**Kick-off: micro steering servo for small radio-controlled trucks**

Builders of 1/18 and 1/24 scale trucks keep stripping their steering servos on rocks. We want to sell them a micro digital servo that survives this. It is a premium part: strength and feel come before cost, but it still has to earn its place at 6,000 a year.

**What it must do**
- Stall torque: 11 kg·cm (1.08 N·m) at 8.4 V, on the usual 10 mm horn arm. Working torque: 0.3 N·m for long stretches.
- Wheels jam, so expect stalls of a second, many times a run.
- 60° in 0.15 s or less, unloaded, at 8.4 V.
- Some customers drive winches and turntables. The output must turn without end and seek any angle of the full turn.
- Lost motion at the horn: 1° or less.
- Mass: 25 g or less.
- Dry, dusty tracks. No water rating.

**What it must fit**
- Bracket opening 23.3 × 13.3 mm, with a gap for the lead at the output end. Room: 22 mm below the bracket face, 14 mm above it.
- Bracket screws: four M2 at 28.4 × 7.5 mm, or two M1.6 at 27.6 mm on the centreline.
- Output axis 6.2 mm from the middle of the screw pattern, toward one end.
- Horns with 25 teeth, 4.9 mm across, held by an M2.5 screw.
- Receiver: three 0.64 mm square pins at 2.54 mm pitch, JR plug, 4.8 to 8.4 V, 20 W at most. Pulses have their neutral at 1500 µs.

**Our shop**
We make small gears and precision parts. Our finest gear hob is module 0.3, with a 25° pressure angle, and we can't grind bores under 3 mm. Please design within both limits.

---

## What a jammed wheel does to the servo

At stall, 1.08 N·m on a 10 mm arm is 108 N in the steering link. The motor chosen below can reach an estimated 1.17 N·m. A current cap, set on the tester, keeps fresh grease from raising it, so the load path is sized for that: 117 N at the link. The last gear has a base radius of 3.94 mm, so its teeth carry 1.17 / 0.00394 = 297 N.

## A motor for a 13.3 mm opening

I take a coreless motor, 12 mm across and 13 long: 24,300 rpm, and 7.8 mN·m at 2.4 A. Lead, bridge and shunt leave it 2.28 A, so 7.4 mN·m. The servo then draws 8.4 × 2.28 = 19 W. Its cup winding turns without iron, which matters because rotor inertia counts at the horn by the ratio squared.

A case 12 wide can't enclose a 12 mm motor. Its sides therefore swell to 13 around the motor. That leaves a wall of 0.475 and 0.15 of air each side in the bracket.

## A ratio between torque and speed

Five meshes at an estimated 54.5% in all need at least 1.08 / (0.0074 × 0.545) = 268:1. The speed target allows at most 24,300 × 6 / 400 = 364:1. I choose 290:1:

16/7 × 29/7 × 32/8 × 29/11 × 29/10

The gear room is 9.8 wide and the largest wheel 9.44. To save length, the gears stack on two axes 5.8 apart: the output's own stem and a fixed pin. A small input gear has its own pin beside the motor pinion.

## Choices weighed

| Choice | Taken | Alternative | Why it loses |
|---|---|---|---|
| Motor | 12 mm | 10 mm, same length and speed | Torque falls with section to about 5.1 mN·m; it needs about 386:1, which gives 0.16 s per 60° |
| Stages | five | four of about 4.1:1 | They need pinions of 7 or 8 teeth; an 8-tooth root is 2.01, less than the 2.1 bore for the stem |
| Angle sensing | magnet and chip | potentiometer | The gap in its track leaves part of the turn unread |
| Upper bearing | bronze bush | ball bearing that fits the boss | Bears about 120 N; 365 N is needed |
| Case | milled aluminium | moulded plastic | See the pin seat below |

## Gears that neither bind nor rattle

A hob can't cut a short pinion right beside a larger wheel. Each compound gear is therefore two pieces, the wheel pressed onto stubs of the pinion's teeth, which carry the torque by shape.

Axle seats lie within zones of 0.025. Centres closer by that much take 2 × 0.025 × tan 24° = 0.022 of backlash, and run-out takes more. I hob the output gear 0.04 thin and wheels B and C 0.03, which gives the last mesh 0.049. The wheels give up this metal because the pinions' tips are already narrow.

The price shows at the horn: 0.049 / 4.31 is 0.65° from that mesh alone. All meshes give about 1°, and bore play an estimated 0.7° more.

Case-hardened steel is needed from the input pinion on. I estimate 2,310 MPa on the last mesh's flanks at stall, against 2,400 allowed. The first mesh carries little, so it is brass.

## Holding the output upright

The output gear, spline and stem are one piece. Two bushes hold it, with centres of support 9.7 apart. With the link pulling 4.5 above the upper bush's middle:

- Upper bush: 297 × 6.3/9.7 + 117 × 14.2/9.7 = about 365 N, or 37 MPa on the nominal 5 × 2.
- Lower bush, with the link pulling the other way: about 155 N.
- Stem, 2.085 across: 155 × 3.8 / 0.89 = about 660 MPa where its root fillet starts.

These sums leave out gear B, whose load on the stem partly opposes the output gear's. A collar below the upper bush and a step above the lower one take thrust, with 0.1 of end play.

## A case that carries gear loads

The top cover holds the mounting tabs, the upper bush and both pins, so most of the torque reaches the bracket within one piece. The gear pin's seat there takes up to about 210 N on 1.17 × 1.0 mm, or 180 MPa. 6061-T6 yields near 275; moulded plastic would creep. At 6,000 a year milling needs no casting tool, and the seats need machining anyway.

The middle case has the deck for the lower axle ends, the motor bore and a bay for the board. The bottom cover closes the bay. Four M1.4 × 20 screws clamp all three, with 2 mm in the top cover's threads.

The top cover's lowest 1.6 mm swells to 13 around the motor, as the middle case does. With straight sides the upper seam would narrow to 0.22 beside the input wheel, where dust could enter. The swell makes it 0.5 there.

| Pieces | Material | Process | What it asks of the shape |
|---|---|---|---|
| Three case pieces | aluminium 6061-T6 | milled, black anodised | pockets open upward or downward, rounded corners |
| Output shaft | 16MnCr5 | turned, hobbed, spline shaped, case-hardened, ground, nickel-plated | a neck where the spline tool runs out |
| Four compound-gear pinions | 16MnCr5 | turned, hobbed, case-hardened; seats ground, bores lapped | tooth stubs as the wheel's seat |
| Wheels A, B, C | 16MnCr5 | broached, hobbed, case-hardened | toothed through-hole |
| Input wheel, motor pinion | brass C360 | turned, hobbed; the wheel's hole broached | plain flat gears |
| Two pins | 100Cr6 | turned, hardened, ground | plain diameters |
| Two bushes | phosphor bronze | turned | lead-in chamfers |
| Magnet holder | acetal | turned, broached | push fits |
| Board | FR4, four layers | etched, assembled | cut corners to suit the bay |
| Insulator | PET film | die-cut | flat |
| Grommet | NBR | moulded | split along the ribbon's plane |

Motor, magnet, shims, screws, plug housing and contacts are bought.

## Reading the whole turn

A 5 × 1.5 disc magnet sits under the stem, 0.8 above the angle sensor, which accepts 0.5 to 2. There is no stop pin. The sensor reads the output itself, so gear backlash doesn't falsify its angle.

The board, 9.5 × 10.4, also carries controller and bridge. At stall the winding turns 2.28² × 3.5 = 18 W into heat, about 47 K a second in 1 g of copper. The controller therefore sums this heat and cuts the current at 50 K.

## Wires, assembly and service

Three 26 AWG cores leave through a grommet squeezed by 0.3 between middle case and bottom cover. The motor's two wires have a loop of slack, so the motor needs no set angle in its bore.

Assembly runs upside down in the top cover:

1. Press in bush and pins; add the upper shim and the output shaft.
2. Drop gears C, B, A and the input gear onto their axles, then the lower shim.
3. Press the lower bush into the middle case, lower the case over the gears and push on the magnet holder.
4. Bond in motor and board, already wired together, and fit the grommet.
5. Close the bottom cover, tighten the screws and fit the plug to the lead.

The bonded board covers the magnet holder, which must come off before the output shaft and gear B can. In the field the servo is replaced whole.

## Check against the brief

| Target | Verdict |
|---|---|
| Surviving rocks | Not shown: a blow can exceed the stall load. Its peak must be worked out from the truck's mass and speed and the rotor's inertia |
| 1.08 N·m stall | To be tested; 1.17 estimated with a cold winding. About 47 K warmer it gives about 1.0, so the ratio must rise if 1.08 is to last a second |
| 0.3 N·m working | To be tested; about 0.6 A and 1.2 W in the winding |
| Stalls of a second | To be tested; depends on the current guard. One stall uses about 47 of its 50 K, so the next is cut short unless the winding has cooled; the rest this takes is still to be calculated |
| 0.15 s per 60° | Met: 0.12 s at 8.4 V and the motor's rated speed |
| 20 W | To be tested: 19 W estimated; the cap must keep the current below 20 / 8.4 = 2.38 A |
| Endless turn, any angle | Endless turn met: there is no stop. Seeking any angle is to be tested with the firmware |
| Lost motion 1° | **Missed**: about 1.7° |
| 25 g | To be tested: the pieces come to about 22 g, and to about 25 with lead and plug |
| Opening and room | Met: 23 × 13 in 23.3 × 13.3; 19 of 22 below, 12.1 of 14 above |
| Screws, output position, horn, plug | Met: 2.2 holes at 28.4 × 7.5, 1.9 at 27.6; axis 6.2 off the middle; 25 teeth, 4.9 across, M2.5; JR plug, 2.54 pitch |
| Shop limits | Met: all gears are module 0.3 at 25°; no bore under 3 is ground |
| 4.8 to 8.4 V supply, pulse control | To be tested with board and firmware |
| Dust | To be tested |
| Premium cost at 6,000 a year | Not costed |

Before release, tooth backlash, bore play and the zones of the axle seats must all shrink until the horn shows 1° or less and the gears still turn freely. Tighter teeth alone could bind at the edge of the seat tolerances. First articles must show the gears' true run-out. Other weak spots:

- Stalls use up gear life, with flanks so near their limit. A life sum must show how many they bear.
- The stem and the gear pin need a bending test, and first a sum with notches and fatigue.

The model doesn't yet have the smaller backlash, bore play and seat zones.

design.py (build123d, millimetres) builds the pieces and their assembly, and ends with product, the parts list, where each made piece names the folder of its shop programs. Its other words: bodies: what moves as one, the first standing still; joins: how the copies of a body hold; joints: a tree, each at 0 in the pose drawn; couples: gears, screws, belts and cables; cables: drawn only; order: each copy with the way it comes from, and how far; show: about six seconds of the product at work; stands: false if it is held, hung or bolted down; mounted: what a wall, door or bench holds; part_of: the larger machine; yearly: how many are made in a year; spec: the ratings, loads, sizes and flows of such a product; drives: what moves each axis; tools: tool points with their payload; tolerances: datums, sizes and fits that matter, by piece.

FILE: design.py
"""Micro digital servo, 11 kg cm: milled aluminium case, coreless motor, five metal gear stages, magnetic angle sensor and control board.

The pieces are drawn in the servo's own frame: x along the case toward the motor, y across, z up the output shaft from the bottom face.
"""

from collections import namedtuple
from math import acos, atan2, cos, degrees, pi, radians, sin, tan

from build123d import *


# ---- Case, outside
LENGTH, WIDTH, HEIGHT = 23, 12, 26.3
CORNER_R = 0.5
LOWER_SEAM = 4
UPPER_SEAM = 19
SWELL_R, SWELL_BLEND = 6.5, 3.2  # the wall round the motor
RIM_Z, RIM_CHAMFER, PANEL_INSET = 25.9, 0.35, 0.5
PLATEAU_Z, PLATEAU_W, PLATEAU_TAPER_X, PLATEAU_BLEND, RIB_W = 26.6, 10.2, -3, 2.6, 2.2
BOSS_D, BOSS_Z, BOSS_CHAMFER, BOSS_HOLE = 9, 27.4, 0.3, 5.5
TAB_SPAN, TAB_T, TAB_ROOT_R, LOBE_R, LOBE_INNER_R = 31.8, 1.6, 1, 1.8, 0.6
TAB_HOLE, TAB_PITCH_X, TAB_PITCH_Y = 2.2, 28.4, 7.5  # M2 mounting screws
SLOT_HOLE, SLOT_PITCH, SLOT_W, TAB_CHAMFER = 1.9, 27.6, 1.6, 0.2
RELIEF, RELIEF_DEPTH, RELIEF_R = 2.3, 1, 1.1

# ---- Axes
OUTPUT_X, MOTOR_X = -6.2, 5
PIN_X, INPUT_CENTRES, INPUT_ANGLE = -0.4, 3.35, 111  # the input gear stands beside the motor's pinion

# ---- Case, inside
SCREW_D, SCREW_PITCH, SCREW_L, SCREW_HEAD_D, SCREW_HEAD_H = 1.4, 0.3, 20, 2, 0.5  # JCIS 10-70 pan head
SCREW_X, SCREW_Y, SCREW_CLEAR, SCREW_THREAD, SCREW_DRILLED = 10.3, 4.8, 1.5, 2.8, 3.8
GEAR_ROOM_R, DECK_Z, SHELF_Z, CEILING_Z, TALL_ROOM_X = 4.9, 16, 20.6, 25, -2
INPUT_POCKET_D, INPUT_POCKET_Z = 5.3, 15.2
SPIGOT_R, SPIGOT_END_X, SPIGOT_H, SPIGOT_PLAY = 5.35, -8.6, 0.6, 0.02
POCKET_R, LEAD_IN, REBATE_H = 1.6, 0.15, 0.7
BAY_END_X, BAY_W, BAY_CORNER, BAY_TOP, LIP_T = -10.8, 10.6, 2.8, 14, 0.65  # the room for board and wiring
FLOOR_Z, LEDGE_Z, LEDGE_W = 0.5, 9.1, 0.5

# ---- Bought units
MOTOR_D, MOTOR_L, MOTOR_FACE_Z, MOTOR_BORE = 12, 13, 14.4, 12.05
PILOT_D, PILOT_H, MOTOR_SHAFT_D = 4, 0.5, 0.8  # the pilot is h8 in a reamed H7 hole
TERMINAL_Y, TERMINAL_W, TERMINAL_H = 3, 0.9, 0.6
MAGNET_D, MAGNET_T, MAGNET_Z = 5, 1.5, 10.8  # 0.8 over the sensor, which asks 0.5 to 2
SHIM_D, SHIM_T = 2.5, 0.1

# ---- Gear train, 290 : 1
MODULE, PRESSURE_ANGLE = 0.3, 25
# Teeth are hobbed thin for backlash. The last three meshes take theirs off the wheel, which spares the pinions' narrow tips.
THINNING, WHEEL_THINNING, OUTPUT_THINNING = 0.005, 0.03, 0.04  # room for the axles' position, run-out after hardening, and the output's nickel
Gear = namedtuple("Gear", "teeth shift tip_d thinning", defaults=[THINNING])
# Beside each mesh: contact ratio, backlash, and the root and flank stress in MPa at stall, rim factor included; steady work is 0.31 of that torque.
# Case-hardened 16MnCr5 bears 2000 at the root and 2400 on the flank for a stall, and 600 (reversing) and 1500 for good.
MOTOR_PINION, INPUT_WHEEL = Gear(7, 0.25, 2.8), Gear(16, -0.7, 4.98)  # 1.20, 0.048, 200, 860 in brass; the motor's shaft backs the pinion's rim
INPUT_PINION, WHEEL_A = Gear(7, 0.5, 2.88), Gear(29, -1.15, 8.65)  # 1.17, 0.049, 390, 1540
PINION_A, WHEEL_B = Gear(8, 0.6, 3.24), Gear(32, -1.26, 9.44, WHEEL_THINNING)  # 1.19, 0.047, 800, 2140
PINION_B, WHEEL_C = Gear(11, 0.7, 4.2), Gear(29, -1.35, 8.48, WHEEL_THINNING)  # 1.19, 0.045, 1120, 2220
PINION_C, OUTPUT_GEAR = Gear(10, 0.55, 3.85), Gear(29, -0.73, 8.85, OUTPUT_THINNING)  # 1.20, 0.049, 940, 2310
RUN_PLAY, JOURNAL_PLAY, THRUST_PLAY = 0.015, 0.02, 0.02  # ground axles in reamed, sized or lapped bores
END_PLAY = 0.1  # of the output between its bushes, and of the input gear under its pin's step
SEAT_GRIP, MOTOR_GRIP, PIN_GRIP, BUSH_GRIP = 0.01, 0.015, 0.015, 0.025  # press fits, on ground, reamed, broached or fine-turned faces
SEAT_TOLERANCE = 0.004  # the hardened wheels are sorted by their holes, and each pinion's seat is ground to suit
FILLET_ROOM = 0.11  # between a pinion's root and the inner teeth of its wheel
AXIS_POSITION = 0.025  # the zone in which each axle's seat lies
PIN_BORE, PIN_Z, PIN_TOP = 1.2, 14.8, 26.2
INPUT_BORE, INPUT_PIN_Z, INPUT_PIN_TOP = 0.8, 14.5, 22.4
Bush = namedtuple("Bush", "bore outside length")
UPPER_BUSH = Bush(5, 7, 2)  # 365 N at stall with the horn's load, 37 MPa; a ball bearing that fits the boss would bear 120 N
LOWER_BUSH = Bush(1.5, 4, 2.92)  # 155 N, 90 MPa on the journal; its neck reaches up past wheel A
BUSH_FLANGE_D, BUSH_FLANGE_T, BUSH_RECESS_D, BUSH_NECK_D, BORE_LEAD_IN = 4.8, 0.3, 5, 2.6, 0.1
# A wheel is pressed onto the stubs of its pinion's teeth, against their shoulder; wheel_z counts from the pinion's lower end.
# Each pinion ends in two plain hubs, so that no tooth's end rubs on a neighbour.
Cluster = namedtuple("Cluster", "pinion wheel z length bore mouth hub_d seat_d wheel_z face")
INPUT_GEAR = Cluster(INPUT_PINION, INPUT_WHEEL, 15.22, 1.8, INPUT_BORE, BORE_LEAD_IN, 1.6, 2.4, 0.1, 0.6)
GEAR_A = Cluster(PINION_A, WHEEL_A, 16.12, 2.1, PIN_BORE, BORE_LEAD_IN, 2, 2.75, 0.05, 0.7)
GEAR_B = Cluster(PINION_B, WHEEL_B, 16.97, 3.48, 2.1, 0.3, 2.9, 3.7, 0.05, 1.05)
GEAR_C = Cluster(PINION_C, WHEEL_C, 18.24, 6.62, PIN_BORE, BORE_LEAD_IN, 2.5, 3.3, 0.05, 2)
HUB_L, MOTOR_PINION_Z, MOTOR_PINION_L = 0.1, 15, 1

# ---- Output shaft, in one piece with its gear and its stem
SPLINE_TEETH, SPLINE_D, SPLINE_ROOT_D, SPLINE_LAND = 25, 4.9, 4.35, 0.12  # 25T servo horn, 4.9 across
SPLINE_Z, TIP_Z, TIP_CHAMFER = 27.5, 31.1, 0.25
NECK_D, NECK_W = 4.25, 0.5  # run-out for the spline, inside the boss
HORN_SCREW_D, HORN_SINK_D = 2.5, 2.9  # M2.5 horn screw
HORN_PITCH, HORN_THREAD, HORN_DRILLED = 0.45, 4.5, 5.6
OUTPUT_GEAR_Z, OUTPUT_FACE, COLLAR_D = 20.5, 4.25, 6.2
STEM_ROOT_R, JOURNAL_Z = 0.4, 15.7  # the stem bends to 390 MPa at stall, 660 with the horn's load in the worst direction
STEM_Z, STEM_FLAT, FLAT_L = 12.4, 0.55, 1.4
HOLDER_D, HOLDER_BORE, HOLDER_GRIP, MAGNET_GRIP = 6.2, 1.4, 0.03, 0.1  # push fits in acetal

# ---- Board, grommet, lead and plug
BOARD_T, BOARD_PLAY, BOARD_END_X, PAD_X, FILM_T = 0.8, 0.1, -1.2, -2.1, 0.1
LEAD_PITCH, MOTOR_PAD_Y, LEAD_HOLE, MOTOR_HOLE, MOTOR_WIRE_D = 1.45, 3.45, 0.7, 0.6, 0.7
LEAD_PADS = [(PAD_X, k * LEAD_PITCH) for k in (1, 0, -1)]  # ground, supply, pulse
MOTOR_PADS = [(PAD_X, k * MOTOR_PAD_Y) for k in (1, -1)]
SLACK_X, SLACK_R = -5.5, 2.2  # the loop in each of the motor's wires
CORE_D = 1.1
GROMMET_W, GROMMET_H, GROMMET_OUT, GROMMET_R = 5, 2.7, 2.2, 0.8
NOTCH_SQUEEZE, LEAD_GRIP, FLANGE_T, FLANGE_W, FLANGE_H = 0.3, 0.1, 0.8, 6.6, 4.3
PLUG_L, PLUG_W, PLUG_T, PLUG_PITCH = 14, 7.7, 2.6, 2.54  # JR servo plug for 0.64 square pins
PLUG_GRIP_L, PLUG_GRIP_W, WINDOW_X, WINDOW_L, LATCH_L, SOCKET_W = 4.8, 8.1, 8.4, 1.9, 2.6, 1.7
BARB = 0.35
PLUG_AT, PLUG_HEADING, PLUG_LEAN = (-1.9, 85.8, 1.7), 141, 5
# The ribbon's way from the grommet to the plug: x, y, z, and its roll from upright.
LEAD_WAY = [
    (21, 22, 6.5, 0), (20, 31, 6, 0), (16.5, 38, 5, 0), (10.5, 40.5, 4, 0), (2.5, 36.5, 3, 0), (-0.5, 28, 2.5, 0), (2, 21.5, 2, 0),
    (7, 17.5, 2, 0), (15.5, 16, 2, 20), (27, 20.5, 2, 50), (40.5, 31, 2, 50), (50.5, 43, 2, 30), (54, 56.5, 2, -30), (47.5, 61.5, 2, -100),
    (32, 60, 2, -120), (14.5, 55, 2, -140), (3, 54.5, 2, -205), (3, 63, 2, -255), (12, 79, 1.5, -250), (25, 97.5, 2, -250),
    (37, 109, 3, -190), (44.5, 109.5, 4, -110), (42.5, 97, 5, -100), (33.5, 83, 6, -125), (20, 73, 6, -195), (10, 74.5, 4.5, -265),
]

TAB_TOP = UPPER_SEAM + TAB_T
INPUT_X, INPUT_Y = MOTOR_X + INPUT_CENTRES * cos(radians(INPUT_ANGLE)), INPUT_CENTRES * sin(radians(INPUT_ANGLE))
MOTOR_REAR_Z = MOTOR_FACE_Z - MOTOR_L
MOTOR_STEP_D, MOTOR_STEP_Z = MOTOR_D + 0.1, MOTOR_REAR_Z - 0.1
PIN_D, INPUT_PIN_D, DECK_SEAT_Z = PIN_BORE - RUN_PLAY, INPUT_BORE - RUN_PLAY, PIN_Z - 0.1
INPUT_STEP_Z = INPUT_POCKET_Z + INPUT_GEAR.length + END_PLAY
UPPER_JOURNAL_D, STEM_D, JOURNAL_D, STEM_END_D = UPPER_BUSH.bore - JOURNAL_PLAY, GEAR_B.bore - RUN_PLAY, LOWER_BUSH.bore - RUN_PLAY, HOLDER_BORE + HOLDER_GRIP
COLLAR_Z, THRUST_Z = CEILING_Z - END_PLAY / 2, BAY_TOP + LOWER_BUSH.length + END_PLAY / 2
GEAR_TOP, NECK_Z = OUTPUT_GEAR_Z + OUTPUT_FACE, SPLINE_Z - NECK_W
HOLDER_L = STEM_Z + FLAT_L - MAGNET_Z
LEAD_Z = LOWER_SEAM + GROMMET_H / 2
FLANGE_POCKET_Z = LEAD_Z - FLANGE_H / 2 - 0.1
SCREWS = [(i * SCREW_X, j * SCREW_Y) for i in (-1, 1) for j in (-1, 1)]
UP = (Align.CENTER, Align.CENTER, Align.MIN)


def level(z):
    return Plane.XY.offset(z)


# ---- Outlines that several pieces share


def case_outline():
    with BuildSketch() as outline:
        RectangleRounded(LENGTH, WIDTH, CORNER_R)
        with Locations((MOTOR_X, 0)):
            Circle(SWELL_R)
        fillet([v for v in outline.vertices() if abs(v.X - MOTOR_X) < SWELL_R / 2], SWELL_BLEND)
    return outline.sketch


def tab_outline():
    with BuildSketch() as outline:
        RectangleRounded(TAB_SPAN, WIDTH, LOBE_R)
        with GridLocations(TAB_SPAN, 0, 2, 1):
            Rectangle(TAB_SPAN - SLOT_PITCH, SLOT_W, mode=Mode.SUBTRACT)
        fillet([v for v in outline.vertices() if abs(v.X) > TAB_SPAN / 2 - 0.01 and abs(v.Y) < SLOT_W], LOBE_INNER_R)
    return outline.sketch


def panel_outline():
    with BuildSketch() as outline:
        RectangleRounded(LENGTH - 2 * PANEL_INSET, WIDTH - 2 * PANEL_INSET, CORNER_R)
    return outline.sketch


def plateau_outline():
    end, wide, narrow = LENGTH / 2 - PANEL_INSET, PLATEAU_W / 2, RIB_W / 2
    rib_x = PLATEAU_TAPER_X + wide - narrow
    side = [(-end, -wide), (PLATEAU_TAPER_X, -wide), (rib_x, -narrow), (end, -narrow)]
    with BuildSketch() as outline:
        Polygon(*side, *[(x, -y) for x, y in reversed(side)], align=None)
        fillet([v for v in outline.vertices() if abs(v.X) < end / 2], PLATEAU_BLEND)
        fillet(outline.vertices().group_by(Axis.X)[0], CORNER_R)
    return outline.sketch


def gear_room(end_x=MOTOR_X):
    with BuildSketch() as outline:
        with Locations(((OUTPUT_X + end_x) / 2, 0)):
            SlotCenterToCenter(end_x - OUTPUT_X, 2 * GEAR_ROOM_R)
    return outline.sketch


def spigot_outline(play=0):
    with BuildSketch() as outline:
        with Locations((MOTOR_X, 0)):
            Circle(SPIGOT_R - play)
            Rectangle(MOTOR_X - SPIGOT_END_X - play, 2 * (SPIGOT_R - play), align=(Align.MAX, Align.CENTER))
        fillet(outline.vertices().group_by(Axis.X)[0], POCKET_R - play)
    return outline.sketch


def bay_corners(inset, end_x):
    """The wiring bay's corners; those at the lead's end are cut off to clear the case screws."""
    x, y, cut = BAY_END_X + inset, BAY_W / 2 - inset, BAY_CORNER - inset * (1 - tan(pi / 8))
    side = [(x, cut - y), (x + cut, -y), (end_x, -y)]
    return side + [(x, -y) for x, y in reversed(side)]


def bay_outline(inset=0, end_x=0):
    with BuildSketch() as outline:
        Polygon(*bay_corners(inset, end_x), align=None)
        fillet(outline.vertices(), POCKET_R)
    return outline.sketch


def lip_outline():
    return bay_outline(SPIGOT_PLAY, -SPIGOT_PLAY)


def tray_outline(inset=0):
    """The hollow of the bottom cover."""
    with BuildSketch() as outline:
        Polygon(*bay_corners(LIP_T + inset, MOTOR_X), align=None)
        fillet([v for v in outline.vertices() if v.X < 0], POCKET_R - inset)
        with Locations((MOTOR_X, 0)):
            Circle(BAY_W / 2 - LIP_T - inset)
    return outline.sketch


def flange_pocket():
    """For the grommet's inner flange; it opens into the tray."""
    with BuildSketch() as outline:
        with Locations((BAY_END_X, 0)):
            RectangleRounded(BAY_CORNER + LIP_T, FLANGE_W, GROMMET_R, align=(Align.MIN, Align.CENTER))
    return outline.sketch


def d_hole():
    with BuildSketch() as outline:
        Circle(HOLDER_BORE / 2)
        with Locations((STEM_FLAT - HOLDER_GRIP / 2, 0)):
            Rectangle(1, 2, align=(Align.MIN, Align.CENTER), mode=Mode.SUBTRACT)
    return outline.sketch


def root_d(gear):
    return MODULE * (gear.teeth - 2.5 + 2 * gear.shift)


def tooth_outline(gear, tip_d=None, foot_d=None):
    """Involute teeth between two diameters, the first one on +x."""
    tip, root = (tip_d or gear.tip_d) / 2, (foot_d or root_d(gear)) / 2
    alpha, pitch = radians(PRESSURE_ANGLE), 360 / gear.teeth
    base = MODULE * gear.teeth / 2 * cos(alpha)
    at_base = (pi / 2 + 2 * gear.shift * tan(alpha) - gear.thinning / MODULE) / gear.teeth + tan(alpha) - alpha
    start = max(root, base)

    def flank(r, side, tooth):
        roll = acos(min(base / r, 1))
        return Vector(r, 0).rotate(Axis.Z, tooth * pitch + side * degrees(at_base - tan(roll) + roll))

    with BuildSketch() as outline:
        with BuildLine():
            for k in range(gear.teeth):
                for side in (-1, 1):
                    ThreePointArc(*[flank(r, side, k) for r in (start, (start + tip) / 2, tip)])
                    if root < start:
                        Line(flank(root, side, k), flank(start, side, k))
                RadiusArc(flank(tip, -1, k), flank(tip, 1, k), -tip)
                RadiusArc(flank(root, 1, k), flank(root, -1, k + 1), -root)
        make_face()
    return outline.sketch


def spline_corners():
    """The serration's outline, from the first tooth on +x round to the last gap."""
    pitch, crest, trough = 360 / SPLINE_TEETH, degrees(SPLINE_LAND / SPLINE_D), degrees(SPLINE_LAND / SPLINE_ROOT_D / 2)
    tooth = [(SPLINE_D, -crest), (SPLINE_D, crest), (SPLINE_ROOT_D, pitch / 2 - trough), (SPLINE_ROOT_D, pitch / 2 + trough)]
    return [Vector(d / 2, 0).rotate(Axis.Z, k * pitch + angle) for k in range(SPLINE_TEETH) for d, angle in tooth]


def wheel_pilot(cluster):
    """The drilled hole that the broach opens; it clears the fillets that the hob leaves at the pinion's roots."""
    return round(root_d(cluster.pinion) + 2 * FILLET_ROOM, 1)


def wheel_hole(cluster):
    return tooth_outline(cluster.pinion, cluster.seat_d, wheel_pilot(cluster))


def lead_in(x, y, z, d, size=LEAD_IN):
    """Chamfers the mouth of a bore at height z."""
    with BuildPart(mode=Mode.PRIVATE) as cone:
        with BuildSketch(Plane.XZ):
            Polygon((0, -size), (d / 2, -size), (d / 2 + size, 0), (d / 2, size), (0, size), align=None)
        revolve(axis=Axis.Z)
    return Pos(x, y, z) * cone.part


def rim(builder, d, z):
    """The round edge of that diameter at that height."""
    return min(builder.edges().filter_by(GeomType.CIRCLE), key=lambda edge: abs(edge.radius - d / 2) + (edge.arc_center - Vector(0, 0, z)).length)


# ---- Case


def make_top_cover():
    with BuildPart() as cover:
        with BuildSketch(level(UPPER_SEAM)):
            RectangleRounded(LENGTH, WIDTH, CORNER_R)
        extrude(amount=RIM_Z - UPPER_SEAM)
        chamfer(cover.edges().group_by(Axis.Z)[-1], RIM_CHAMFER)
        # Raised panel, plateau and bearing boss
        with BuildSketch(level(RIM_Z)):
            add(panel_outline())
        extrude(amount=HEIGHT - RIM_Z)
        with BuildSketch(level(HEIGHT)):
            add(plateau_outline())
        extrude(amount=PLATEAU_Z - HEIGHT)
        with Locations((OUTPUT_X, 0, HEIGHT)):
            Cylinder(BOSS_D / 2, BOSS_Z - HEIGHT, align=UP)
        chamfer(cover.edges().group_by(Axis.Z)[-1], BOSS_CHAMFER)
        # Mounting tabs with their root fillets and holes; the motor's swell goes on at their level, for a wider seam beside the input wheel
        with BuildSketch(level(UPPER_SEAM)):
            add(tab_outline())
            add(case_outline())
        extrude(amount=TAB_T)
        with BuildSketch(Plane.XZ):
            with Locations((0, TAB_TOP + TAB_ROOT_R / 2)):
                Rectangle(LENGTH + 2 * TAB_ROOT_R, TAB_ROOT_R)
            with Locations(*[(side * (LENGTH / 2 + TAB_ROOT_R), TAB_TOP + TAB_ROOT_R) for side in (-1, 1)]):
                Circle(TAB_ROOT_R, mode=Mode.SUBTRACT)
        extrude(amount=WIDTH / 2, both=True)
        with Locations(level(TAB_TOP)):
            with GridLocations(TAB_PITCH_X, TAB_PITCH_Y, 2, 2):
                CounterSinkHole(TAB_HOLE / 2, TAB_HOLE / 2 + TAB_CHAMFER, TAB_T, 90)
            with GridLocations(SLOT_PITCH, 0, 2, 1):
                CounterSinkHole(SLOT_HOLE / 2, SLOT_HOLE / 2 + TAB_CHAMFER, TAB_T, 90)
        # Gear room, tall over the last mesh; rebate for the spigot, seats and tapped holes
        with BuildSketch(level(UPPER_SEAM)):
            add(gear_room())
        extrude(amount=SHELF_Z - UPPER_SEAM, mode=Mode.SUBTRACT)
        with BuildSketch(level(SHELF_Z)):
            add(gear_room(TALL_ROOM_X))
        extrude(amount=CEILING_Z - SHELF_Z, mode=Mode.SUBTRACT)
        with BuildSketch(level(UPPER_SEAM)):
            add(spigot_outline())
        extrude(amount=REBATE_H, mode=Mode.SUBTRACT)
        with Locations((OUTPUT_X, 0, CEILING_Z)):
            Cylinder(UPPER_BUSH.outside / 2, UPPER_BUSH.length, align=UP, mode=Mode.SUBTRACT)
            Cylinder(BOSS_HOLE / 2, BOSS_Z - CEILING_Z, align=UP, mode=Mode.SUBTRACT)
        for x, y, mouth, end in ((PIN_X, 0, CEILING_Z, PIN_TOP), (INPUT_X, INPUT_Y, SHELF_Z, INPUT_PIN_TOP)):
            with Locations((x, y, mouth)):
                Cylinder((PIN_D - PIN_GRIP) / 2, end - mouth, align=UP, mode=Mode.SUBTRACT)
            add(lead_in(x, y, mouth, PIN_D - PIN_GRIP, BORE_LEAD_IN), mode=Mode.SUBTRACT)
        with Locations(*[(x, y, UPPER_SEAM) for x, y in SCREWS]):
            Cylinder(SCREW_D / 2, SCREW_THREAD, align=UP, mode=Mode.SUBTRACT)
            Cylinder((SCREW_D - SCREW_PITCH) / 2, SCREW_DRILLED, align=UP, mode=Mode.SUBTRACT)
        add(lead_in(OUTPUT_X, 0, CEILING_Z, UPPER_BUSH.outside), mode=Mode.SUBTRACT)
    return cover.part


def make_middle_case():
    with BuildPart() as case:
        with BuildSketch(level(LOWER_SEAM)):
            add(case_outline())
        extrude(amount=UPPER_SEAM - LOWER_SEAM)
        # Spigot, sunk gear deck and its seats
        with BuildSketch(level(UPPER_SEAM)):
            add(spigot_outline(SPIGOT_PLAY))
        extrude(amount=SPIGOT_H)
        chamfer(case.edges().group_by(Axis.Z)[-1], LEAD_IN)
        with BuildSketch(level(DECK_Z)):
            add(gear_room())
        extrude(amount=UPPER_SEAM + SPIGOT_H - DECK_Z, mode=Mode.SUBTRACT)
        with Locations((OUTPUT_X, 0, DECK_Z)):
            CounterBoreHole(LOWER_BUSH.outside / 2, BUSH_RECESS_D / 2, BUSH_FLANGE_T, DECK_Z - BAY_TOP)
        with Locations((PIN_X, 0, DECK_SEAT_Z)):
            Cylinder(PIN_BORE / 2, DECK_Z - DECK_SEAT_Z, align=UP, mode=Mode.SUBTRACT)
        with Locations((MOTOR_X, 0, MOTOR_FACE_Z)):
            Cylinder(PILOT_D / 2, DECK_Z - MOTOR_FACE_Z, align=UP, mode=Mode.SUBTRACT)
        # Pocket for the input wheel, and the seat of its pin
        with Locations((INPUT_X, INPUT_Y, INPUT_POCKET_Z)):
            Cylinder(INPUT_POCKET_D / 2, UPPER_SEAM + SPIGOT_H - INPUT_POCKET_Z, align=UP, mode=Mode.SUBTRACT)
            Hole(INPUT_BORE / 2, INPUT_POCKET_Z - MOTOR_FACE_Z)
        # Motor bore, and the wiring bay with a ledge for the board
        with Locations((MOTOR_X, 0, LOWER_SEAM)):
            Cylinder(MOTOR_BORE / 2, MOTOR_FACE_Z - LOWER_SEAM, align=UP, mode=Mode.SUBTRACT)
        with BuildSketch(level(LOWER_SEAM)):
            add(bay_outline())
        extrude(amount=LEDGE_Z - LOWER_SEAM, mode=Mode.SUBTRACT)
        with BuildSketch(level(LEDGE_Z)):
            add(bay_outline(LEDGE_W))
        extrude(amount=BAY_TOP - LEDGE_Z, mode=Mode.SUBTRACT)
        # Notch for the grommet and holes for the case screws
        with Locations((-LENGTH / 2, 0, LOWER_SEAM)):
            Box(4, GROMMET_W, GROMMET_H - NOTCH_SQUEEZE, align=UP, mode=Mode.SUBTRACT)
        with Locations(*[(x, y, LOWER_SEAM) for x, y in SCREWS]):
            Cylinder(SCREW_CLEAR / 2, UPPER_SEAM - LOWER_SEAM, align=UP, mode=Mode.SUBTRACT)
        add([lead_in(OUTPUT_X, 0, DECK_Z - BUSH_FLANGE_T, LOWER_BUSH.outside), lead_in(PIN_X, 0, DECK_Z, PIN_BORE, BORE_LEAD_IN),
             lead_in(INPUT_X, INPUT_Y, INPUT_POCKET_Z, INPUT_BORE, BORE_LEAD_IN), lead_in(MOTOR_X, 0, LOWER_SEAM, MOTOR_BORE)], mode=Mode.SUBTRACT)
    return case.part


def make_bottom_cover():
    with BuildPart() as cover:
        with BuildSketch():
            add(case_outline())
        extrude(amount=LOWER_SEAM)
        # Corner reliefs for the screw heads
        with BuildSketch():
            with GridLocations(LENGTH, WIDTH, 2, 2):
                RectangleRounded(2 * RELIEF, 2 * RELIEF, RELIEF_R)
        extrude(amount=RELIEF_DEPTH, mode=Mode.SUBTRACT)
        with Locations(*SCREWS):
            Cylinder(SCREW_CLEAR / 2, LOWER_SEAM, align=UP, mode=Mode.SUBTRACT)
        # Two lips that enter the wiring bay
        with BuildSketch(level(LOWER_SEAM)):
            add(lip_outline())
        extrude(amount=SPIGOT_H)
        chamfer(cover.edges().group_by(Axis.Z)[-1], LEAD_IN)
        # Tray for the wires, and pockets for the grommet's flange and the motor's end
        with BuildSketch(level(FLOOR_Z)):
            add(tray_outline())
        extrude(amount=LOWER_SEAM + SPIGOT_H - FLOOR_Z, mode=Mode.SUBTRACT)
        with BuildSketch(level(FLANGE_POCKET_Z)):
            add(flange_pocket())
        extrude(amount=LOWER_SEAM + SPIGOT_H - FLANGE_POCKET_Z, mode=Mode.SUBTRACT)
        with Locations((MOTOR_X, 0, MOTOR_STEP_Z)):
            Cylinder(MOTOR_STEP_D / 2, LOWER_SEAM + SPIGOT_H - MOTOR_STEP_Z, align=UP, mode=Mode.SUBTRACT)
    return cover.part


# ---- Gear train


def pinion(cluster):
    shoulder = cluster.wheel_z + cluster.face
    with BuildPart() as part:
        with BuildSketch(level(shoulder)):
            add(tooth_outline(cluster.pinion))
        extrude(amount=cluster.length - HUB_L - shoulder)
        with BuildSketch(level(cluster.wheel_z)):
            add(tooth_outline(cluster.pinion, cluster.seat_d + SEAT_GRIP))
        extrude(amount=cluster.face)
        Cylinder(cluster.hub_d / 2, cluster.length, align=UP)
        with Locations((0, 0, cluster.length)):
            CounterSinkHole(cluster.bore / 2, cluster.bore / 2 + cluster.mouth, cluster.length, 90)
    return part.part


def wheel(cluster):
    with BuildPart() as part:
        with BuildSketch():
            add(tooth_outline(cluster.wheel))
            add(wheel_hole(cluster), mode=Mode.SUBTRACT)
        extrude(amount=cluster.face)
    return part.part


def make_input_pinion():
    return pinion(INPUT_GEAR)


def make_pinion_a():
    return pinion(GEAR_A)


def make_pinion_b():
    return pinion(GEAR_B)


def make_pinion_c():
    return pinion(GEAR_C)


def make_input_wheel():
    return wheel(INPUT_GEAR)


def make_wheel_a():
    return wheel(GEAR_A)


def make_wheel_b():
    return wheel(GEAR_B)


def make_wheel_c():
    return wheel(GEAR_C)


def make_motor_pinion():
    with BuildPart() as part:
        with BuildSketch():
            add(tooth_outline(MOTOR_PINION))
            Circle((MOTOR_SHAFT_D - MOTOR_GRIP) / 2, mode=Mode.SUBTRACT)
        extrude(amount=MOTOR_PINION_L)
    return part.part


def make_gear_pin():
    with BuildPart() as pin:
        Cylinder(PIN_D / 2, PIN_TOP - PIN_Z, align=UP)
        chamfer(pin.edges().filter_by(GeomType.CIRCLE), BORE_LEAD_IN)
    return pin.part


def make_input_pin():
    """The input gear runs on its thin end, under the step."""
    with BuildPart() as pin:
        Cylinder(INPUT_PIN_D / 2, INPUT_STEP_Z - INPUT_PIN_Z, align=UP)
        with Locations((0, 0, INPUT_STEP_Z - INPUT_PIN_Z)):
            Cylinder(PIN_D / 2, INPUT_PIN_TOP - INPUT_STEP_Z, align=UP)
        ends = pin.edges().filter_by(GeomType.CIRCLE).sort_by(Axis.Z)
        chamfer([ends[0], ends[-1]], BORE_LEAD_IN)
    return pin.part


def make_output_shaft():
    """A pull on the horn ends at the collar under the upper bush, a push at the stem's step on the lower bush."""
    with BuildPart() as shaft:
        # Stem: gear B's axle, lower journal, and the flatted end for the magnet's holder
        for d, start, end in ((STEM_END_D, STEM_Z, JOURNAL_Z), (JOURNAL_D, JOURNAL_Z, THRUST_Z), (STEM_D, THRUST_Z, OUTPUT_GEAR_Z)):
            with Locations((0, 0, start)):
                Cylinder(d / 2, end - start, align=UP)
        # Last wheel, collar, upper journal and neck
        with BuildSketch(level(OUTPUT_GEAR_Z)):
            add(tooth_outline(OUTPUT_GEAR))
        extrude(amount=OUTPUT_FACE)
        for d, end in ((COLLAR_D, COLLAR_Z), (UPPER_JOURNAL_D, NECK_Z), (NECK_D, SPLINE_Z)):
            with Locations((0, 0, GEAR_TOP)):
                Cylinder(d / 2, end - GEAR_TOP, align=UP)
        fillet(rim(shaft, STEM_D, OUTPUT_GEAR_Z), STEM_ROOT_R)
        fillet(rim(shaft, JOURNAL_D, THRUST_Z), BORE_LEAD_IN)
        chamfer([rim(shaft, STEM_END_D, STEM_Z), rim(shaft, UPPER_JOURNAL_D, NECK_Z)], LEAD_IN)
        with Locations((STEM_FLAT, 0, STEM_Z)):
            Box(1, 2, FLAT_L, align=(Align.MIN, Align.CENTER, Align.MIN), mode=Mode.SUBTRACT)
        # Spline with its chamfered tip
        with BuildSketch(level(SPLINE_Z)):
            Polygon(*spline_corners(), align=None)
        extrude(amount=TIP_Z - SPLINE_Z)
        with BuildSketch(Plane.XZ):
            with Locations((SPLINE_D / 2 - TIP_CHAMFER, TIP_Z)):
                Polygon((0, 0), (1, -1), (1, 0), align=None)
        revolve(axis=Axis.Z, mode=Mode.SUBTRACT)
        # Thread for the horn screw
        with Locations((0, 0, TIP_Z)):
            CounterSinkHole(HORN_SCREW_D / 2, HORN_SINK_D / 2, HORN_THREAD, 90)
            Hole((HORN_SCREW_D - HORN_PITCH) / 2, HORN_DRILLED)
    return shaft.part


def make_upper_bush():
    with BuildPart() as bush:
        Cylinder((UPPER_BUSH.outside + BUSH_GRIP) / 2, UPPER_BUSH.length, align=UP)
        chamfer(bush.edges().group_by(Axis.Z)[-1], LEAD_IN)
        Hole(UPPER_BUSH.bore / 2)
        chamfer(rim(bush, UPPER_BUSH.bore, 0), BORE_LEAD_IN)
    return bush.part


def make_lower_bush():
    with BuildPart() as bush:
        Cylinder((LOWER_BUSH.outside + BUSH_GRIP) / 2, DECK_Z - BAY_TOP, align=UP)
        chamfer(bush.edges().group_by(Axis.Z)[0], LEAD_IN)
        with Locations((0, 0, DECK_Z - BAY_TOP - BUSH_FLANGE_T)):
            Cylinder(BUSH_FLANGE_D / 2, BUSH_FLANGE_T, align=UP)
        Cylinder(BUSH_NECK_D / 2, LOWER_BUSH.length, align=UP)
        Hole(LOWER_BUSH.bore / 2)
        chamfer(rim(bush, LOWER_BUSH.bore, LOWER_BUSH.length), BORE_LEAD_IN)
    return bush.part


def make_magnet_holder():
    """Pushed onto the stem as far as its flat goes."""
    with BuildPart() as holder:
        Cylinder(HOLDER_D / 2, HOLDER_L, align=UP)
        Cylinder((MAGNET_D - MAGNET_GRIP) / 2, MAGNET_T, align=UP, mode=Mode.SUBTRACT)
        chamfer(rim(holder, MAGNET_D - MAGNET_GRIP, 0), LEAD_IN)
        with BuildSketch():
            add(d_hole())
        extrude(amount=HOLDER_L, mode=Mode.SUBTRACT)
        with Locations((0, 0, HOLDER_L)):
            CounterSinkHole(HOLDER_BORE / 4, HOLDER_BORE / 2 + LEAD_IN, HOLDER_L, 90)
    return holder.part


# ---- Electrics


def make_control_board():
    """Front side up; it is fitted with the front toward the floor and the angle sensor, on its back, under the magnet"""
    with BuildPart() as board:
        with BuildSketch():
            add(bay_outline(BOARD_PLAY, BOARD_END_X))
            for pads, d in ((LEAD_PADS, LEAD_HOLE), (MOTOR_PADS, MOTOR_HOLE)):
                with Locations(*[(x, -y) for x, y in pads]):
                    Circle(d / 2, mode=Mode.SUBTRACT)
        extrude(amount=BOARD_T)
    return board.part


def make_insulator():
    """Self-adhesive film between the motor's terminals and the floor"""
    with BuildPart() as film:
        with BuildSketch():
            add(tray_outline(0.2))
        extrude(amount=FILM_T)
    return film.part


def make_grommet():
    """Along x from the case's inner wall."""
    wall = LENGTH / 2 + BAY_END_X
    with BuildPart() as grommet:
        with BuildSketch(Plane.YZ):
            RectangleRounded(GROMMET_W, GROMMET_H, GROMMET_R)
        extrude(amount=-wall - GROMMET_OUT)
        # A flange on either side of the wall
        for x, width in ((0, GROMMET_W), (-wall - FLANGE_T, FLANGE_W)):
            with BuildSketch(Plane.YZ.offset(x)):
                RectangleRounded(width, FLANGE_H, GROMMET_R)
            extrude(amount=FLANGE_T)
        with BuildSketch(Plane.YZ):
            SlotOverall(3 * CORE_D - LEAD_GRIP, CORE_D - LEAD_GRIP)
        extrude(amount=2 * GROMMET_OUT, both=True, mode=Mode.SUBTRACT)
    return grommet.part


# ---- Bought pieces


def make_motor_stator():
    """Can, inner magnet and brush cap with two solder terminals; the front face is at z = 0"""
    r, bore, cap = MOTOR_D / 2, MOTOR_SHAFT_D / 2 + 0.02, 0.2
    with BuildPart() as stator:
        with BuildSketch(Plane.XZ):
            Polygon((bore, PILOT_H), (PILOT_D / 2 - 0.1, PILOT_H), (PILOT_D / 2, PILOT_H - 0.1), (PILOT_D / 2, 0), (r - 0.3, 0), (r, -0.3), (r, 0.2 - MOTOR_L),
                    (r - 0.2, -MOTOR_L), (2, -MOTOR_L), (2, -MOTOR_L - cap), (0, -MOTOR_L - cap), (0, 0.8 - MOTOR_L), (r - 0.7, 0.8 - MOTOR_L), (r - 0.7, -0.7),
                    (r - 1.6, -0.7), (r - 1.6, 3.2 - MOTOR_L), (bore, 3.2 - MOTOR_L), align=None)
        revolve(axis=Axis.Z)
        with Locations((0, 0, -MOTOR_L - TERMINAL_H)):
            with GridLocations(0, 2 * TERMINAL_Y, 1, 2):
                Box(TERMINAL_W, TERMINAL_W, TERMINAL_H, align=UP)
    return stator.part


def make_motor_rotor():
    """Shaft, commutator and the ironless cup winding"""
    r, shaft, tip = MOTOR_D / 2, MOTOR_SHAFT_D / 2, MOTOR_PINION_Z + MOTOR_PINION_L - MOTOR_FACE_Z
    with BuildPart() as rotor:
        with BuildSketch(Plane.XZ):
            Polygon((0, tip), (shaft - 0.1, tip), (shaft, tip - 0.1), (shaft, 2.9 - MOTOR_L), (r - 1.4, 2.9 - MOTOR_L), (r - 1.4, -1), (r - 0.9, -1),
                    (r - 0.9, 2.1 - MOTOR_L), (0.8, 2.1 - MOTOR_L), (0.8, 0.85 - MOTOR_L), (0, 0.85 - MOTOR_L), align=None)
        revolve(axis=Axis.Z)
    return rotor.part


def make_magnet():
    with BuildPart() as magnet:
        Cylinder(MAGNET_D / 2, MAGNET_T, align=UP)
        chamfer(magnet.edges().filter_by(GeomType.CIRCLE), 0.1)
    return magnet.part


def make_shim():
    with BuildPart() as shim:
        Cylinder(SHIM_D / 2, SHIM_T, align=UP)
        Hole(PIN_BORE / 2)
    return shim.part


def make_case_screw():
    """Pan head with a cross recess; the shank points to -z."""
    with BuildPart() as screw:
        Cylinder(SCREW_HEAD_D / 2, SCREW_HEAD_H, align=UP)
        fillet(screw.edges().group_by(Axis.Z)[-1], 0.2)
        with Locations((0, 0, -SCREW_L)):
            Cylinder(SCREW_D / 2, SCREW_L, align=UP)
        chamfer(screw.edges().group_by(Axis.Z)[0], LEAD_IN)
        with BuildSketch(level(SCREW_HEAD_H)):
            Rectangle(1.3, 0.35)
            Rectangle(0.35, 1.3)
        extrude(amount=-0.4, mode=Mode.SUBTRACT)
    return screw.part


def make_plug_housing():
    """Along x from the end where the cores enter."""
    with BuildPart() as plug:
        with BuildSketch(Plane.YZ) as section:
            Rectangle(PLUG_W, PLUG_T)
            chamfer(section.vertices().group_by(Axis.Y)[0], 0.5)  # the key of a JR plug
        extrude(amount=PLUG_L)
        with BuildSketch(Plane.YZ):
            RectangleRounded(PLUG_GRIP_W, PLUG_T, 0.2)
        extrude(amount=PLUG_GRIP_L)
        with GridLocations(0, PLUG_PITCH, 1, 3):
            Box(2 * PLUG_L - 1.6, SOCKET_W, SOCKET_W, mode=Mode.SUBTRACT)
            Box(2 * PLUG_L, 1, 1, mode=Mode.SUBTRACT)
        # Windows, and the slits beside the three latches
        with BuildSketch(level(PLUG_T / 2)):
            with Locations((WINDOW_X, 0)):
                with GridLocations(0, PLUG_PITCH, 1, 3):
                    Rectangle(WINDOW_L, SOCKET_W, align=(Align.MIN, Align.CENTER))
                    with GridLocations(0, SOCKET_W - 0.3, 1, 2):
                        Rectangle(LATCH_L, 0.3, align=(Align.MAX, Align.CENTER))
        extrude(amount=-PLUG_T / 2, mode=Mode.SUBTRACT)
        # A barb under each latch, behind the contact's box
        for k in (-1, 0, 1):
            with BuildSketch(Plane.XZ.offset(k * PLUG_PITCH)):
                with Locations((WINDOW_X, SOCKET_W / 2)):
                    Polygon((0, 0), (-1.5, 0), (0, -BARB), align=None)
            extrude(amount=SOCKET_W / 2 - 0.3, both=True)
    return plug.part


def make_socket_contact():
    """Crimp barrel and a box for a 0.64 square pin, in the housing's frame."""
    front = PLUG_L - 0.8
    with BuildPart() as contact:
        with BuildSketch(Plane.YZ.offset(WINDOW_X)):
            Rectangle(SOCKET_W, SOCKET_W)
        extrude(amount=front - WINDOW_X)
        with BuildSketch(Plane.YZ.offset(1)):
            RectangleRounded(SOCKET_W - 0.1, SOCKET_W - 0.1, 0.6)
        extrude(amount=WINDOW_X - 1)
        with Locations((WINDOW_X, 0, SOCKET_W / 2 - BARB - 0.05)):
            Box(4, SOCKET_W, 1, align=(Align.MAX, Align.CENTER, Align.MIN), mode=Mode.SUBTRACT)
        with BuildSketch(Plane.YZ.offset(front)):
            Rectangle(0.7, 0.7)
        extrude(amount=WINDOW_X + 0.5 - front, mode=Mode.SUBTRACT)
        with BuildSketch(Plane.YZ.offset(1)):
            Circle(CORE_D / 2 + 0.05)
        extrude(amount=2, mode=Mode.SUBTRACT)
    return contact.part



POSE = Plane(origin=(HEIGHT, 0, SWELL_R), x_dir=(0, -1, 0), z_dir=(-1, 0, 0)).location
PLUG_POSE = Pos(PLUG_AT) * Rot(0, 0, PLUG_HEADING) * Rot(-PLUG_LEAN, 0, 0)


def meshed(gear, turn, mate, toward):
    """The mate's turn at which its gap meets the gear's tooth; toward is the way from gear to mate."""
    return (toward + 180 + 180 / mate.teeth - (turn - toward) * gear.teeth / mate.teeth) % (360 / mate.teeth)


TURN_C = meshed(OUTPUT_GEAR, 0, PINION_C, 0)
TURN_B = meshed(WHEEL_C, TURN_C, PINION_B, 180)
TURN_A = meshed(WHEEL_B, TURN_B, PINION_A, 0)
TURN_INPUT = meshed(WHEEL_A, TURN_A, INPUT_PINION, degrees(atan2(INPUT_Y, INPUT_X - PIN_X)))
TURN_MOTOR = meshed(INPUT_WHEEL, TURN_INPUT, MOTOR_PINION, INPUT_ANGLE - 180)


def place(x=0, z=0, turn=0, y=0, flip=0):
    return POSE * Pos(x, y, z) * Rot(flip, 0, turn)


def point(x, y, z, frame=POSE):
    return list((frame * Pos(x, y, z)).position)


def way(x, y, z, frame=POSE):
    return list((Vector(point(x, y, z, frame)) - frame.position).normalized())

if __name__ == "__main__":
    screw, shim, contact = make_case_screw(), make_shim(), make_socket_contact()
    assembly = Compound(children=[
        place() * make_middle_case(),  # Middle case-1
        place() * make_top_cover(),  # Top cover-1
        place() * make_bottom_cover(),  # Bottom cover-1
        *[place(x, RELIEF_DEPTH, y=y, flip=180) * screw for x, y in SCREWS],  # Case screw
        place(OUTPUT_X) * make_output_shaft(),  # Output shaft-1
        place(OUTPUT_X, CEILING_Z) * make_upper_bush(),  # Upper bush-1
        place(OUTPUT_X, BAY_TOP) * make_lower_bush(),  # Lower bush-1
        place(PIN_X, PIN_Z) * make_gear_pin(),  # Gear pin-1
        place(INPUT_X, INPUT_PIN_Z, y=INPUT_Y) * make_input_pin(),  # Input pin-1
        *[place(PIN_X, z) * shim for z in (DECK_Z, CEILING_Z - SHIM_T - THRUST_PLAY)],  # Shim
        place(INPUT_X, INPUT_GEAR.z, TURN_INPUT, INPUT_Y) * make_input_pinion(),  # Input pinion-1
        place(INPUT_X, INPUT_GEAR.z + INPUT_GEAR.wheel_z, TURN_INPUT, INPUT_Y) * make_input_wheel(),  # Input wheel-1
        place(PIN_X, GEAR_A.z, TURN_A) * make_pinion_a(),  # Pinion A-1
        place(PIN_X, GEAR_A.z + GEAR_A.wheel_z, TURN_A) * make_wheel_a(),  # Wheel A-1
        place(OUTPUT_X, GEAR_B.z, TURN_B) * make_pinion_b(),  # Pinion B-1
        place(OUTPUT_X, GEAR_B.z + GEAR_B.wheel_z, TURN_B) * make_wheel_b(),  # Wheel B-1
        place(PIN_X, GEAR_C.z, TURN_C) * make_pinion_c(),  # Pinion C-1
        place(PIN_X, GEAR_C.z + GEAR_C.wheel_z, TURN_C) * make_wheel_c(),  # Wheel C-1
        place(MOTOR_X, MOTOR_FACE_Z) * make_motor_stator(),  # Motor stator-1
        place(MOTOR_X, MOTOR_FACE_Z) * make_motor_rotor(),  # Motor rotor-1
        place(MOTOR_X, MOTOR_PINION_Z, TURN_MOTOR) * make_motor_pinion(),  # Motor pinion-1
        place(OUTPUT_X, MAGNET_Z) * make_magnet_holder(),  # Magnet holder-1
        place(OUTPUT_X, MAGNET_Z) * make_magnet(),  # Magnet-1
        place(z=LEDGE_Z, flip=180) * make_control_board(),  # Control board-1
        place(z=FLOOR_Z) * make_insulator(),  # Insulator-1
        place(BAY_END_X, LEAD_Z) * make_grommet(),  # Grommet-1
        PLUG_POSE * make_plug_housing(),  # Plug housing-1
        *[PLUG_POSE * Pos(0, k * PLUG_PITCH, 0) * contact for k in (-1, 0, 1)],  # Socket contact
    ])


def lead_core(side, pad, finish):
    """One core of the ribbon, from its pad through the grommet to its contact; side is 1, 0 or -1 across the ribbon."""
    y = side * CORE_D
    marks = [point(-LENGTH / 2 - GROMMET_OUT, 0, LEAD_Z), *[mark[:3] for mark in LEAD_WAY], PLUG_AT]
    spine = Spline(*marks, tangents=(way(-1, 0, 0), way(1, 0, 0, PLUG_POSE)))
    through = [
        ["case", point(*pad, LEDGE_Z - BOARD_T), way(-0.35, 0, -1)],
        ["case", point(BAY_END_X + FLANGE_T, y, LEAD_Z), way(-1, 0, 0)],
        ["case", point(-LENGTH / 2 - GROMMET_OUT, y, LEAD_Z), way(-1, 0, 0)],
    ]
    for *mark, roll in LEAD_WAY:
        ahead = spine.tangent_at(Vector(mark))
        upright = (Vector(0, 0, 1) - ahead * ahead.Z).normalized()
        across = upright * cos(radians(roll)) + ahead.cross(upright) * sin(radians(roll))
        through.append(["case", list(Vector(mark) + across * y), list(ahead)])
    through += [["case", point(x, -side * PLUG_PITCH, 0, PLUG_POSE), way(1, 0, 0, PLUG_POSE)] for x in (-0.5, 3)]
    return {"d": CORE_D, "finish": finish, "through": through}


def motor_wire(side, pad, finish):
    """From a terminal of the motor round a loop of slack to its pad, so that the motor needs no set angle in its bore."""
    y, z = side * TERMINAL_Y, MOTOR_REAR_Z - MOTOR_WIRE_D / 2
    marks = [((MOTOR_X - TERMINAL_W / 2, y, z), (-1, 0, 0)), ((SLACK_X, y, z), (-1, 0, 0)), ((SLACK_X - SLACK_R, y, z + SLACK_R), (0, 0, 1)),
             ((SLACK_X, y, z + 2 * SLACK_R), (1, 0, 0)), ((*pad, LEDGE_Z - BOARD_T), (0, 0, 1))]
    return {"d": MOTOR_WIRE_D, "finish": finish, "through": [["case", point(*mark), way(*ahead)] for mark, ahead in marks]}


def hinge(name, x, z, y=0):
    return {"name": name, "type": "hinge", "on": "case", "moves": name, "at": point(x, y, z), "axis": way(0, 0, 1)}


def mesh(follows, drive, small, large, between):
    return {"follows": follows, "drive": drive, "ratio": -large.teeth / small.teeth, "between": between}


def from_above(*copies, travel=15):
    return {"put": list(copies), "from": way(0, 0, 1), "travel": travel}


def from_below(*copies, travel=20):
    return {"put": list(copies), "from": way(0, 0, -1), "travel": travel}


def gear_steps(name, pinion_copy, wheel_copy):
    return [{"group": name, "steps": [{"put": [pinion_copy]}, from_below(wheel_copy, travel=5)]}, from_below(f"@{name}")]


def axle_seat(x, y, z, size="H7"):
    return {"at": [x, y, z], "size": size, "position": AXIS_POSITION}


def press_face(d, z, size):
    return {"features": [{"at": [d / 2, 0, z], "size": size}]}


PINIONS = {"Input pinion": INPUT_GEAR, "Pinion A": GEAR_A, "Pinion B": GEAR_B, "Pinion C": GEAR_C}
SEAM_FACE = [OUTPUT_X, (SPIGOT_R + WIDTH / 2) / 2, UPPER_SEAM]
CASE_FINISH, GEAR_STEEL = "black anodised", "case-hardening steel 16MnCr5"
MOTOR = "coreless DC motor 1213, 8.4 V, 24300 rpm, 7.8 mNm and 2.4 A at stall"

product = {
    "name": "Micro digital servo, 11 kg cm, coreless motor",
    "yearly": 6000,
    "part_of": "radio-controlled truck",
    "stands": False,
    "mounted": ["Top cover-1"],
    "pieces": {
        "Top cover": {"folder": "top_cover", "material": "aluminium 6061-T6", "finish": CASE_FINISH,
                      "threads": [{"male": False, "d": SCREW_D, "pitch": SCREW_PITCH, "from": [x, y, UPPER_SEAM], "to": [x, y, UPPER_SEAM + SCREW_THREAD]} for x, y in SCREWS]},
        "Middle case": {"folder": "middle_case", "material": "aluminium 6061-T6", "finish": CASE_FINISH},
        "Bottom cover": {"folder": "bottom_cover", "material": "aluminium 6061-T6", "finish": CASE_FINISH},
        "Output shaft": {"folder": "output_shaft", "material": GEAR_STEEL, "finish": "nickel"},
        "Upper bush": {"folder": "upper_bush", "material": "phosphor bronze", "finish": "bronze"},
        "Lower bush": {"folder": "lower_bush", "material": "phosphor bronze", "finish": "bronze"},
        "Gear pin": {"folder": "gear_pin", "material": "bearing steel 100Cr6", "finish": "steel"},
        "Input pin": {"folder": "input_pin", "material": "bearing steel 100Cr6", "finish": "steel"},
        "Motor pinion": {"folder": "motor_pinion", "material": "brass C360", "finish": "brass"},
        "Input wheel": {"folder": "input_wheel", "material": "brass C360", "finish": "brass"},
        "Wheel A": {"folder": "wheel_a", "material": GEAR_STEEL, "finish": "steel"},
        "Wheel B": {"folder": "wheel_b", "material": GEAR_STEEL, "finish": "steel"},
        "Wheel C": {"folder": "wheel_c", "material": GEAR_STEEL, "finish": "steel"},
        "Input pinion": {"folder": "input_pinion", "material": GEAR_STEEL, "finish": "steel"},
        "Pinion A": {"folder": "pinion_a", "material": GEAR_STEEL, "finish": "steel"},
        "Pinion B": {"folder": "pinion_b", "material": GEAR_STEEL, "finish": "steel"},
        "Pinion C": {"folder": "pinion_c", "material": GEAR_STEEL, "finish": "steel"},
        "Magnet holder": {"folder": "magnet_holder", "material": "acetal (POM)", "finish": "white plastic"},
        "Control board": {"folder": "control_board", "material": "FR4", "finish": "green"},
        "Insulator": {"folder": "insulator", "material": "PET", "finish": "white plastic"},
        "Grommet": {"folder": "grommet", "material": "rubber NBR", "finish": "black rubber"},
        "Motor stator": {"bought": MOTOR, "material": "steel", "finish": "nickel", "grams": 6},
        "Motor rotor": {"bought": MOTOR, "material": "copper", "finish": "copper", "grams": 1},
        "Magnet": {"bought": "disc magnet 5x1.5, NdFeB N35SH, magnetised across its diameter", "material": "NdFeB", "finish": "nickel", "grams": 0.22},
        "Shim": {"bought": "shim washer 1.2x2.5x0.1", "material": "stainless steel", "finish": "stainless steel"},
        "Case screw": {"bought": "pan head screw M1.4x20, cross recess, with thread-locking patch", "material": "steel", "finish": "blackened steel",
                       "threads": [{"male": True, "d": SCREW_D, "pitch": SCREW_PITCH, "from": [0, 0, 8 - SCREW_L], "to": [0, 0, -SCREW_L]}]},
        "Plug housing": {"bought": "JR servo plug housing, 3 way, 2.54 pitch", "material": "PA6", "finish": "black plastic", "grams": 0.25},
        "Socket contact": {"bought": "crimp socket contact 2.54 mm, 3 A", "material": "phosphor bronze", "finish": "tin", "grams": 0.07},
    },
    # The axles' seats are cut in one clamping with the seam face, and held to the output's axis
    "tolerances": {
        "Top cover": {"datums": [SEAM_FACE, [OUTPUT_X, 0, CEILING_Z + 1], [INPUT_X, INPUT_Y, SHELF_Z + 1]],
                      "features": [axle_seat(OUTPUT_X, 0, CEILING_Z + 1), axle_seat(PIN_X, 0, CEILING_Z + 0.5), axle_seat(INPUT_X, INPUT_Y, SHELF_Z + 1)]},
        "Middle case": {"datums": [SEAM_FACE, [OUTPUT_X, 0, BAY_TOP + 1], [MOTOR_X, 0, MOTOR_FACE_Z + 0.5]],
                        "features": [axle_seat(OUTPUT_X, 0, BAY_TOP + 1), axle_seat(MOTOR_X, 0, MOTOR_FACE_Z + 0.5),
                                     axle_seat(PIN_X, 0, PIN_Z + 0.5, "H9"), axle_seat(INPUT_X, INPUT_Y, INPUT_PIN_Z + 0.3, "H9")]},
        "Upper bush": press_face(UPPER_BUSH.outside + BUSH_GRIP, 1, "js7"),
        "Lower bush": press_face(LOWER_BUSH.outside + BUSH_GRIP, 1, "js7"),
        **{name: press_face(gear.seat_d + SEAT_GRIP, gear.wheel_z + gear.face / 2, [-SEAT_TOLERANCE, SEAT_TOLERANCE]) for name, gear in PINIONS.items()},
    },
    "bodies": {
        "case": ["Middle case-1"],
        "output": ["Output shaft-1", "Magnet holder-1", "Magnet-1"],
        "gear C": ["Pinion C-1", "Wheel C-1"],
        "gear B": ["Pinion B-1", "Wheel B-1"],
        "gear A": ["Pinion A-1", "Wheel A-1"],
        "input gear": ["Input pinion-1", "Input wheel-1"],
        "rotor": ["Motor rotor-1", "Motor pinion-1"],
    },
    "joins": [
        ["Upper bush-1", "Top cover-1", "press"],
        ["Gear pin-1", "Top cover-1", "press"],
        ["Input pin-1", "Top cover-1", "press"],
        ["Lower bush-1", "Middle case-1", "press"],
        ["Magnet holder-1", "Output shaft-1", "press"],
        ["Magnet-1", "Magnet holder-1", "press"],
        ["Motor pinion-1", "Motor rotor-1", "press"],
        ["Input wheel-1", "Input pinion-1", "press"],
        *[[f"Wheel {k}-1", f"Pinion {k}-1", "press"] for k in "ABC"],
        ["Motor stator-1", "Middle case-1", "glue"],
        ["Control board-1", "Middle case-1", "glue"],
        ["Insulator-1", "Bottom cover-1", "glue"],
        *[[f"Socket contact-{k}", "Plug housing-1", "snap"] for k in (1, 2, 3)],
    ],
    "joints": [
        hinge("output", OUTPUT_X, CEILING_Z),  # endless, and the sensor reads the whole turn
        hinge("gear C", PIN_X, GEAR_C.z + GEAR_C.length / 2),
        hinge("gear B", OUTPUT_X, GEAR_B.z + GEAR_B.length / 2),  # it runs on the output's stem, and its turn is counted from the case
        hinge("gear A", PIN_X, GEAR_A.z + GEAR_A.length / 2),
        hinge("input gear", INPUT_X, INPUT_GEAR.z + INPUT_GEAR.length / 2, INPUT_Y),
        hinge("rotor", MOTOR_X, MOTOR_FACE_Z),
    ],
    "couples": [
        mesh("gear C", "output", PINION_C, OUTPUT_GEAR, ["Pinion C-1", "Output shaft-1"]),
        mesh("gear B", "gear C", PINION_B, WHEEL_C, ["Pinion B-1", "Wheel C-1"]),
        mesh("gear A", "gear B", PINION_A, WHEEL_B, ["Pinion A-1", "Wheel B-1"]),
        mesh("input gear", "gear A", INPUT_PINION, WHEEL_A, ["Input pinion-1", "Wheel A-1"]),
        mesh("rotor", "input gear", MOTOR_PINION, INPUT_WHEEL, ["Motor pinion-1", "Input wheel-1"]),
    ],
    # At stall, lead, bridge and shunt leave the motor 2.28 A: 7.4 mN m x 290 x 0.545 = 1.17 N m, for a second at most. That is with a friction of 0.15;
    # fresh grease gives 0.1, and the controller's current cap is set on the tester for this torque. Steady work at 0.36 N m puts 1.7 W into the winding.
    # 24300 rpm / 290 = 500 degrees a second.
    "drives": [{"joint": "output", "by": ["Motor stator-1", "Motor rotor-1"], "rated": 0.36, "peak": 1.17, "speed": 500, "brake": False}],
    "tools": [{"on": "Output shaft-1", "at": point(OUTPUT_X + 10, 0, TIP_Z), "payload_kg": 11}],  # stall load on a horn of 10 mm
    # Supply rail: 4.8 to 8.4 V, 2.3 A at stall, from the receiver through the plug (3 A) and the red and brown cores (26 AWG) to J1.
    # Logic rail: 3.3 V, 20 mA, from the regulator U2, for the controller U1 and the angle sensor U3, which is on the board, under the magnet.
    # Motor M1: two wires of 28 AWG to the bridge Q1 to Q4 (5 A or more each), whose gates U1 pulses; its current returns through the shunt R6.
    # Pulse: orange core, through R1 to U1, which opens the bridge when the pulses cease. There is no brake or stop button.
    # Winding guard: U1 reads R6, caps the current, and sums the winding's heat (47 K a second at stall); at 50 K it cuts back to 0.7 A or less,
    # until the sum has fallen. Its program is loaded through TP1 and isn't listed here
    "cables": [
        *[lead_core(*core) for core in zip((1, 0, -1), LEAD_PADS, ("#4a2a22 plastic", "#c4161c plastic", "#f58a1f plastic"))],
        *[motor_wire(*wire) for wire in zip((1, -1), MOTOR_PADS, ("red plastic", "blue plastic"))],
    ],
    # The servo is built upside down in its top cover, so that each gear drops onto an axle that stands already.
    # Bushes are pressed on a mandrel that keeps their bore, each pinion's bore is lapped once its wheel is on, and teeth and axles get MoS2 grease
    "order": [
        {"put": ["Top cover-1"]},
        from_below("Upper bush-1"),
        from_below("Gear pin-1", "Input pin-1"),
        from_below("Shim-2"),
        from_below("Output shaft-1"),
        *[step for k in "CBA" for step in gear_steps(f"gear {k}", f"Pinion {k}-1", f"Wheel {k}-1")],
        *gear_steps("input gear", "Input pinion-1", "Input wheel-1"),
        from_below("Shim-1"),
        {"group": "middle", "steps": [{"put": ["Middle case-1"]}, from_above("Lower bush-1")]},
        from_below("@middle"),
        {"group": "magnet", "steps": [{"put": ["Magnet holder-1"]}, from_below("Magnet-1", travel=5)]},
        from_below("@magnet"),  # the bay is open, so the flat is in view
        # Motor, board, lead and grommet are wired on the bench, the lead bonded in the grommet, and go in one after the other.
        {"group": "motor", "steps": [{"put": ["Motor stator-1", "Motor rotor-1"]}, from_above("Motor pinion-1")]},
        from_below("@motor"),
        from_below("Control board-1"),
        from_below("Grommet-1"),
        {"group": "bottom", "steps": [{"put": ["Bottom cover-1"]}, from_above("Insulator-1")]},
        from_below("@bottom"),
        from_below(*[f"Case screw-{k}" for k in (1, 2, 3, 4)], travel=25),
        {"put": ["Plug housing-1"], "from": [0, 0, 1], "travel": 10},
        {"put": [f"Socket contact-{k}" for k in (1, 2, 3)], "from": way(-1, 0, 0, PLUG_POSE), "travel": 15},
    ],
    "show": [
        {"move": {"output": 45}, "seconds": 0.8},
        {"move": {"output": -45}, "seconds": 1.2},
        {"move": {"output": 0}, "seconds": 0.8},
        {"move": {"output": 360}, "seconds": 3, "steady": True},
    ],
    "spec": {"grams": 21, "volts": 8.4, "watts": 20, "loads": [{"joint": "output", "newton_metres": 1.08}]},
}
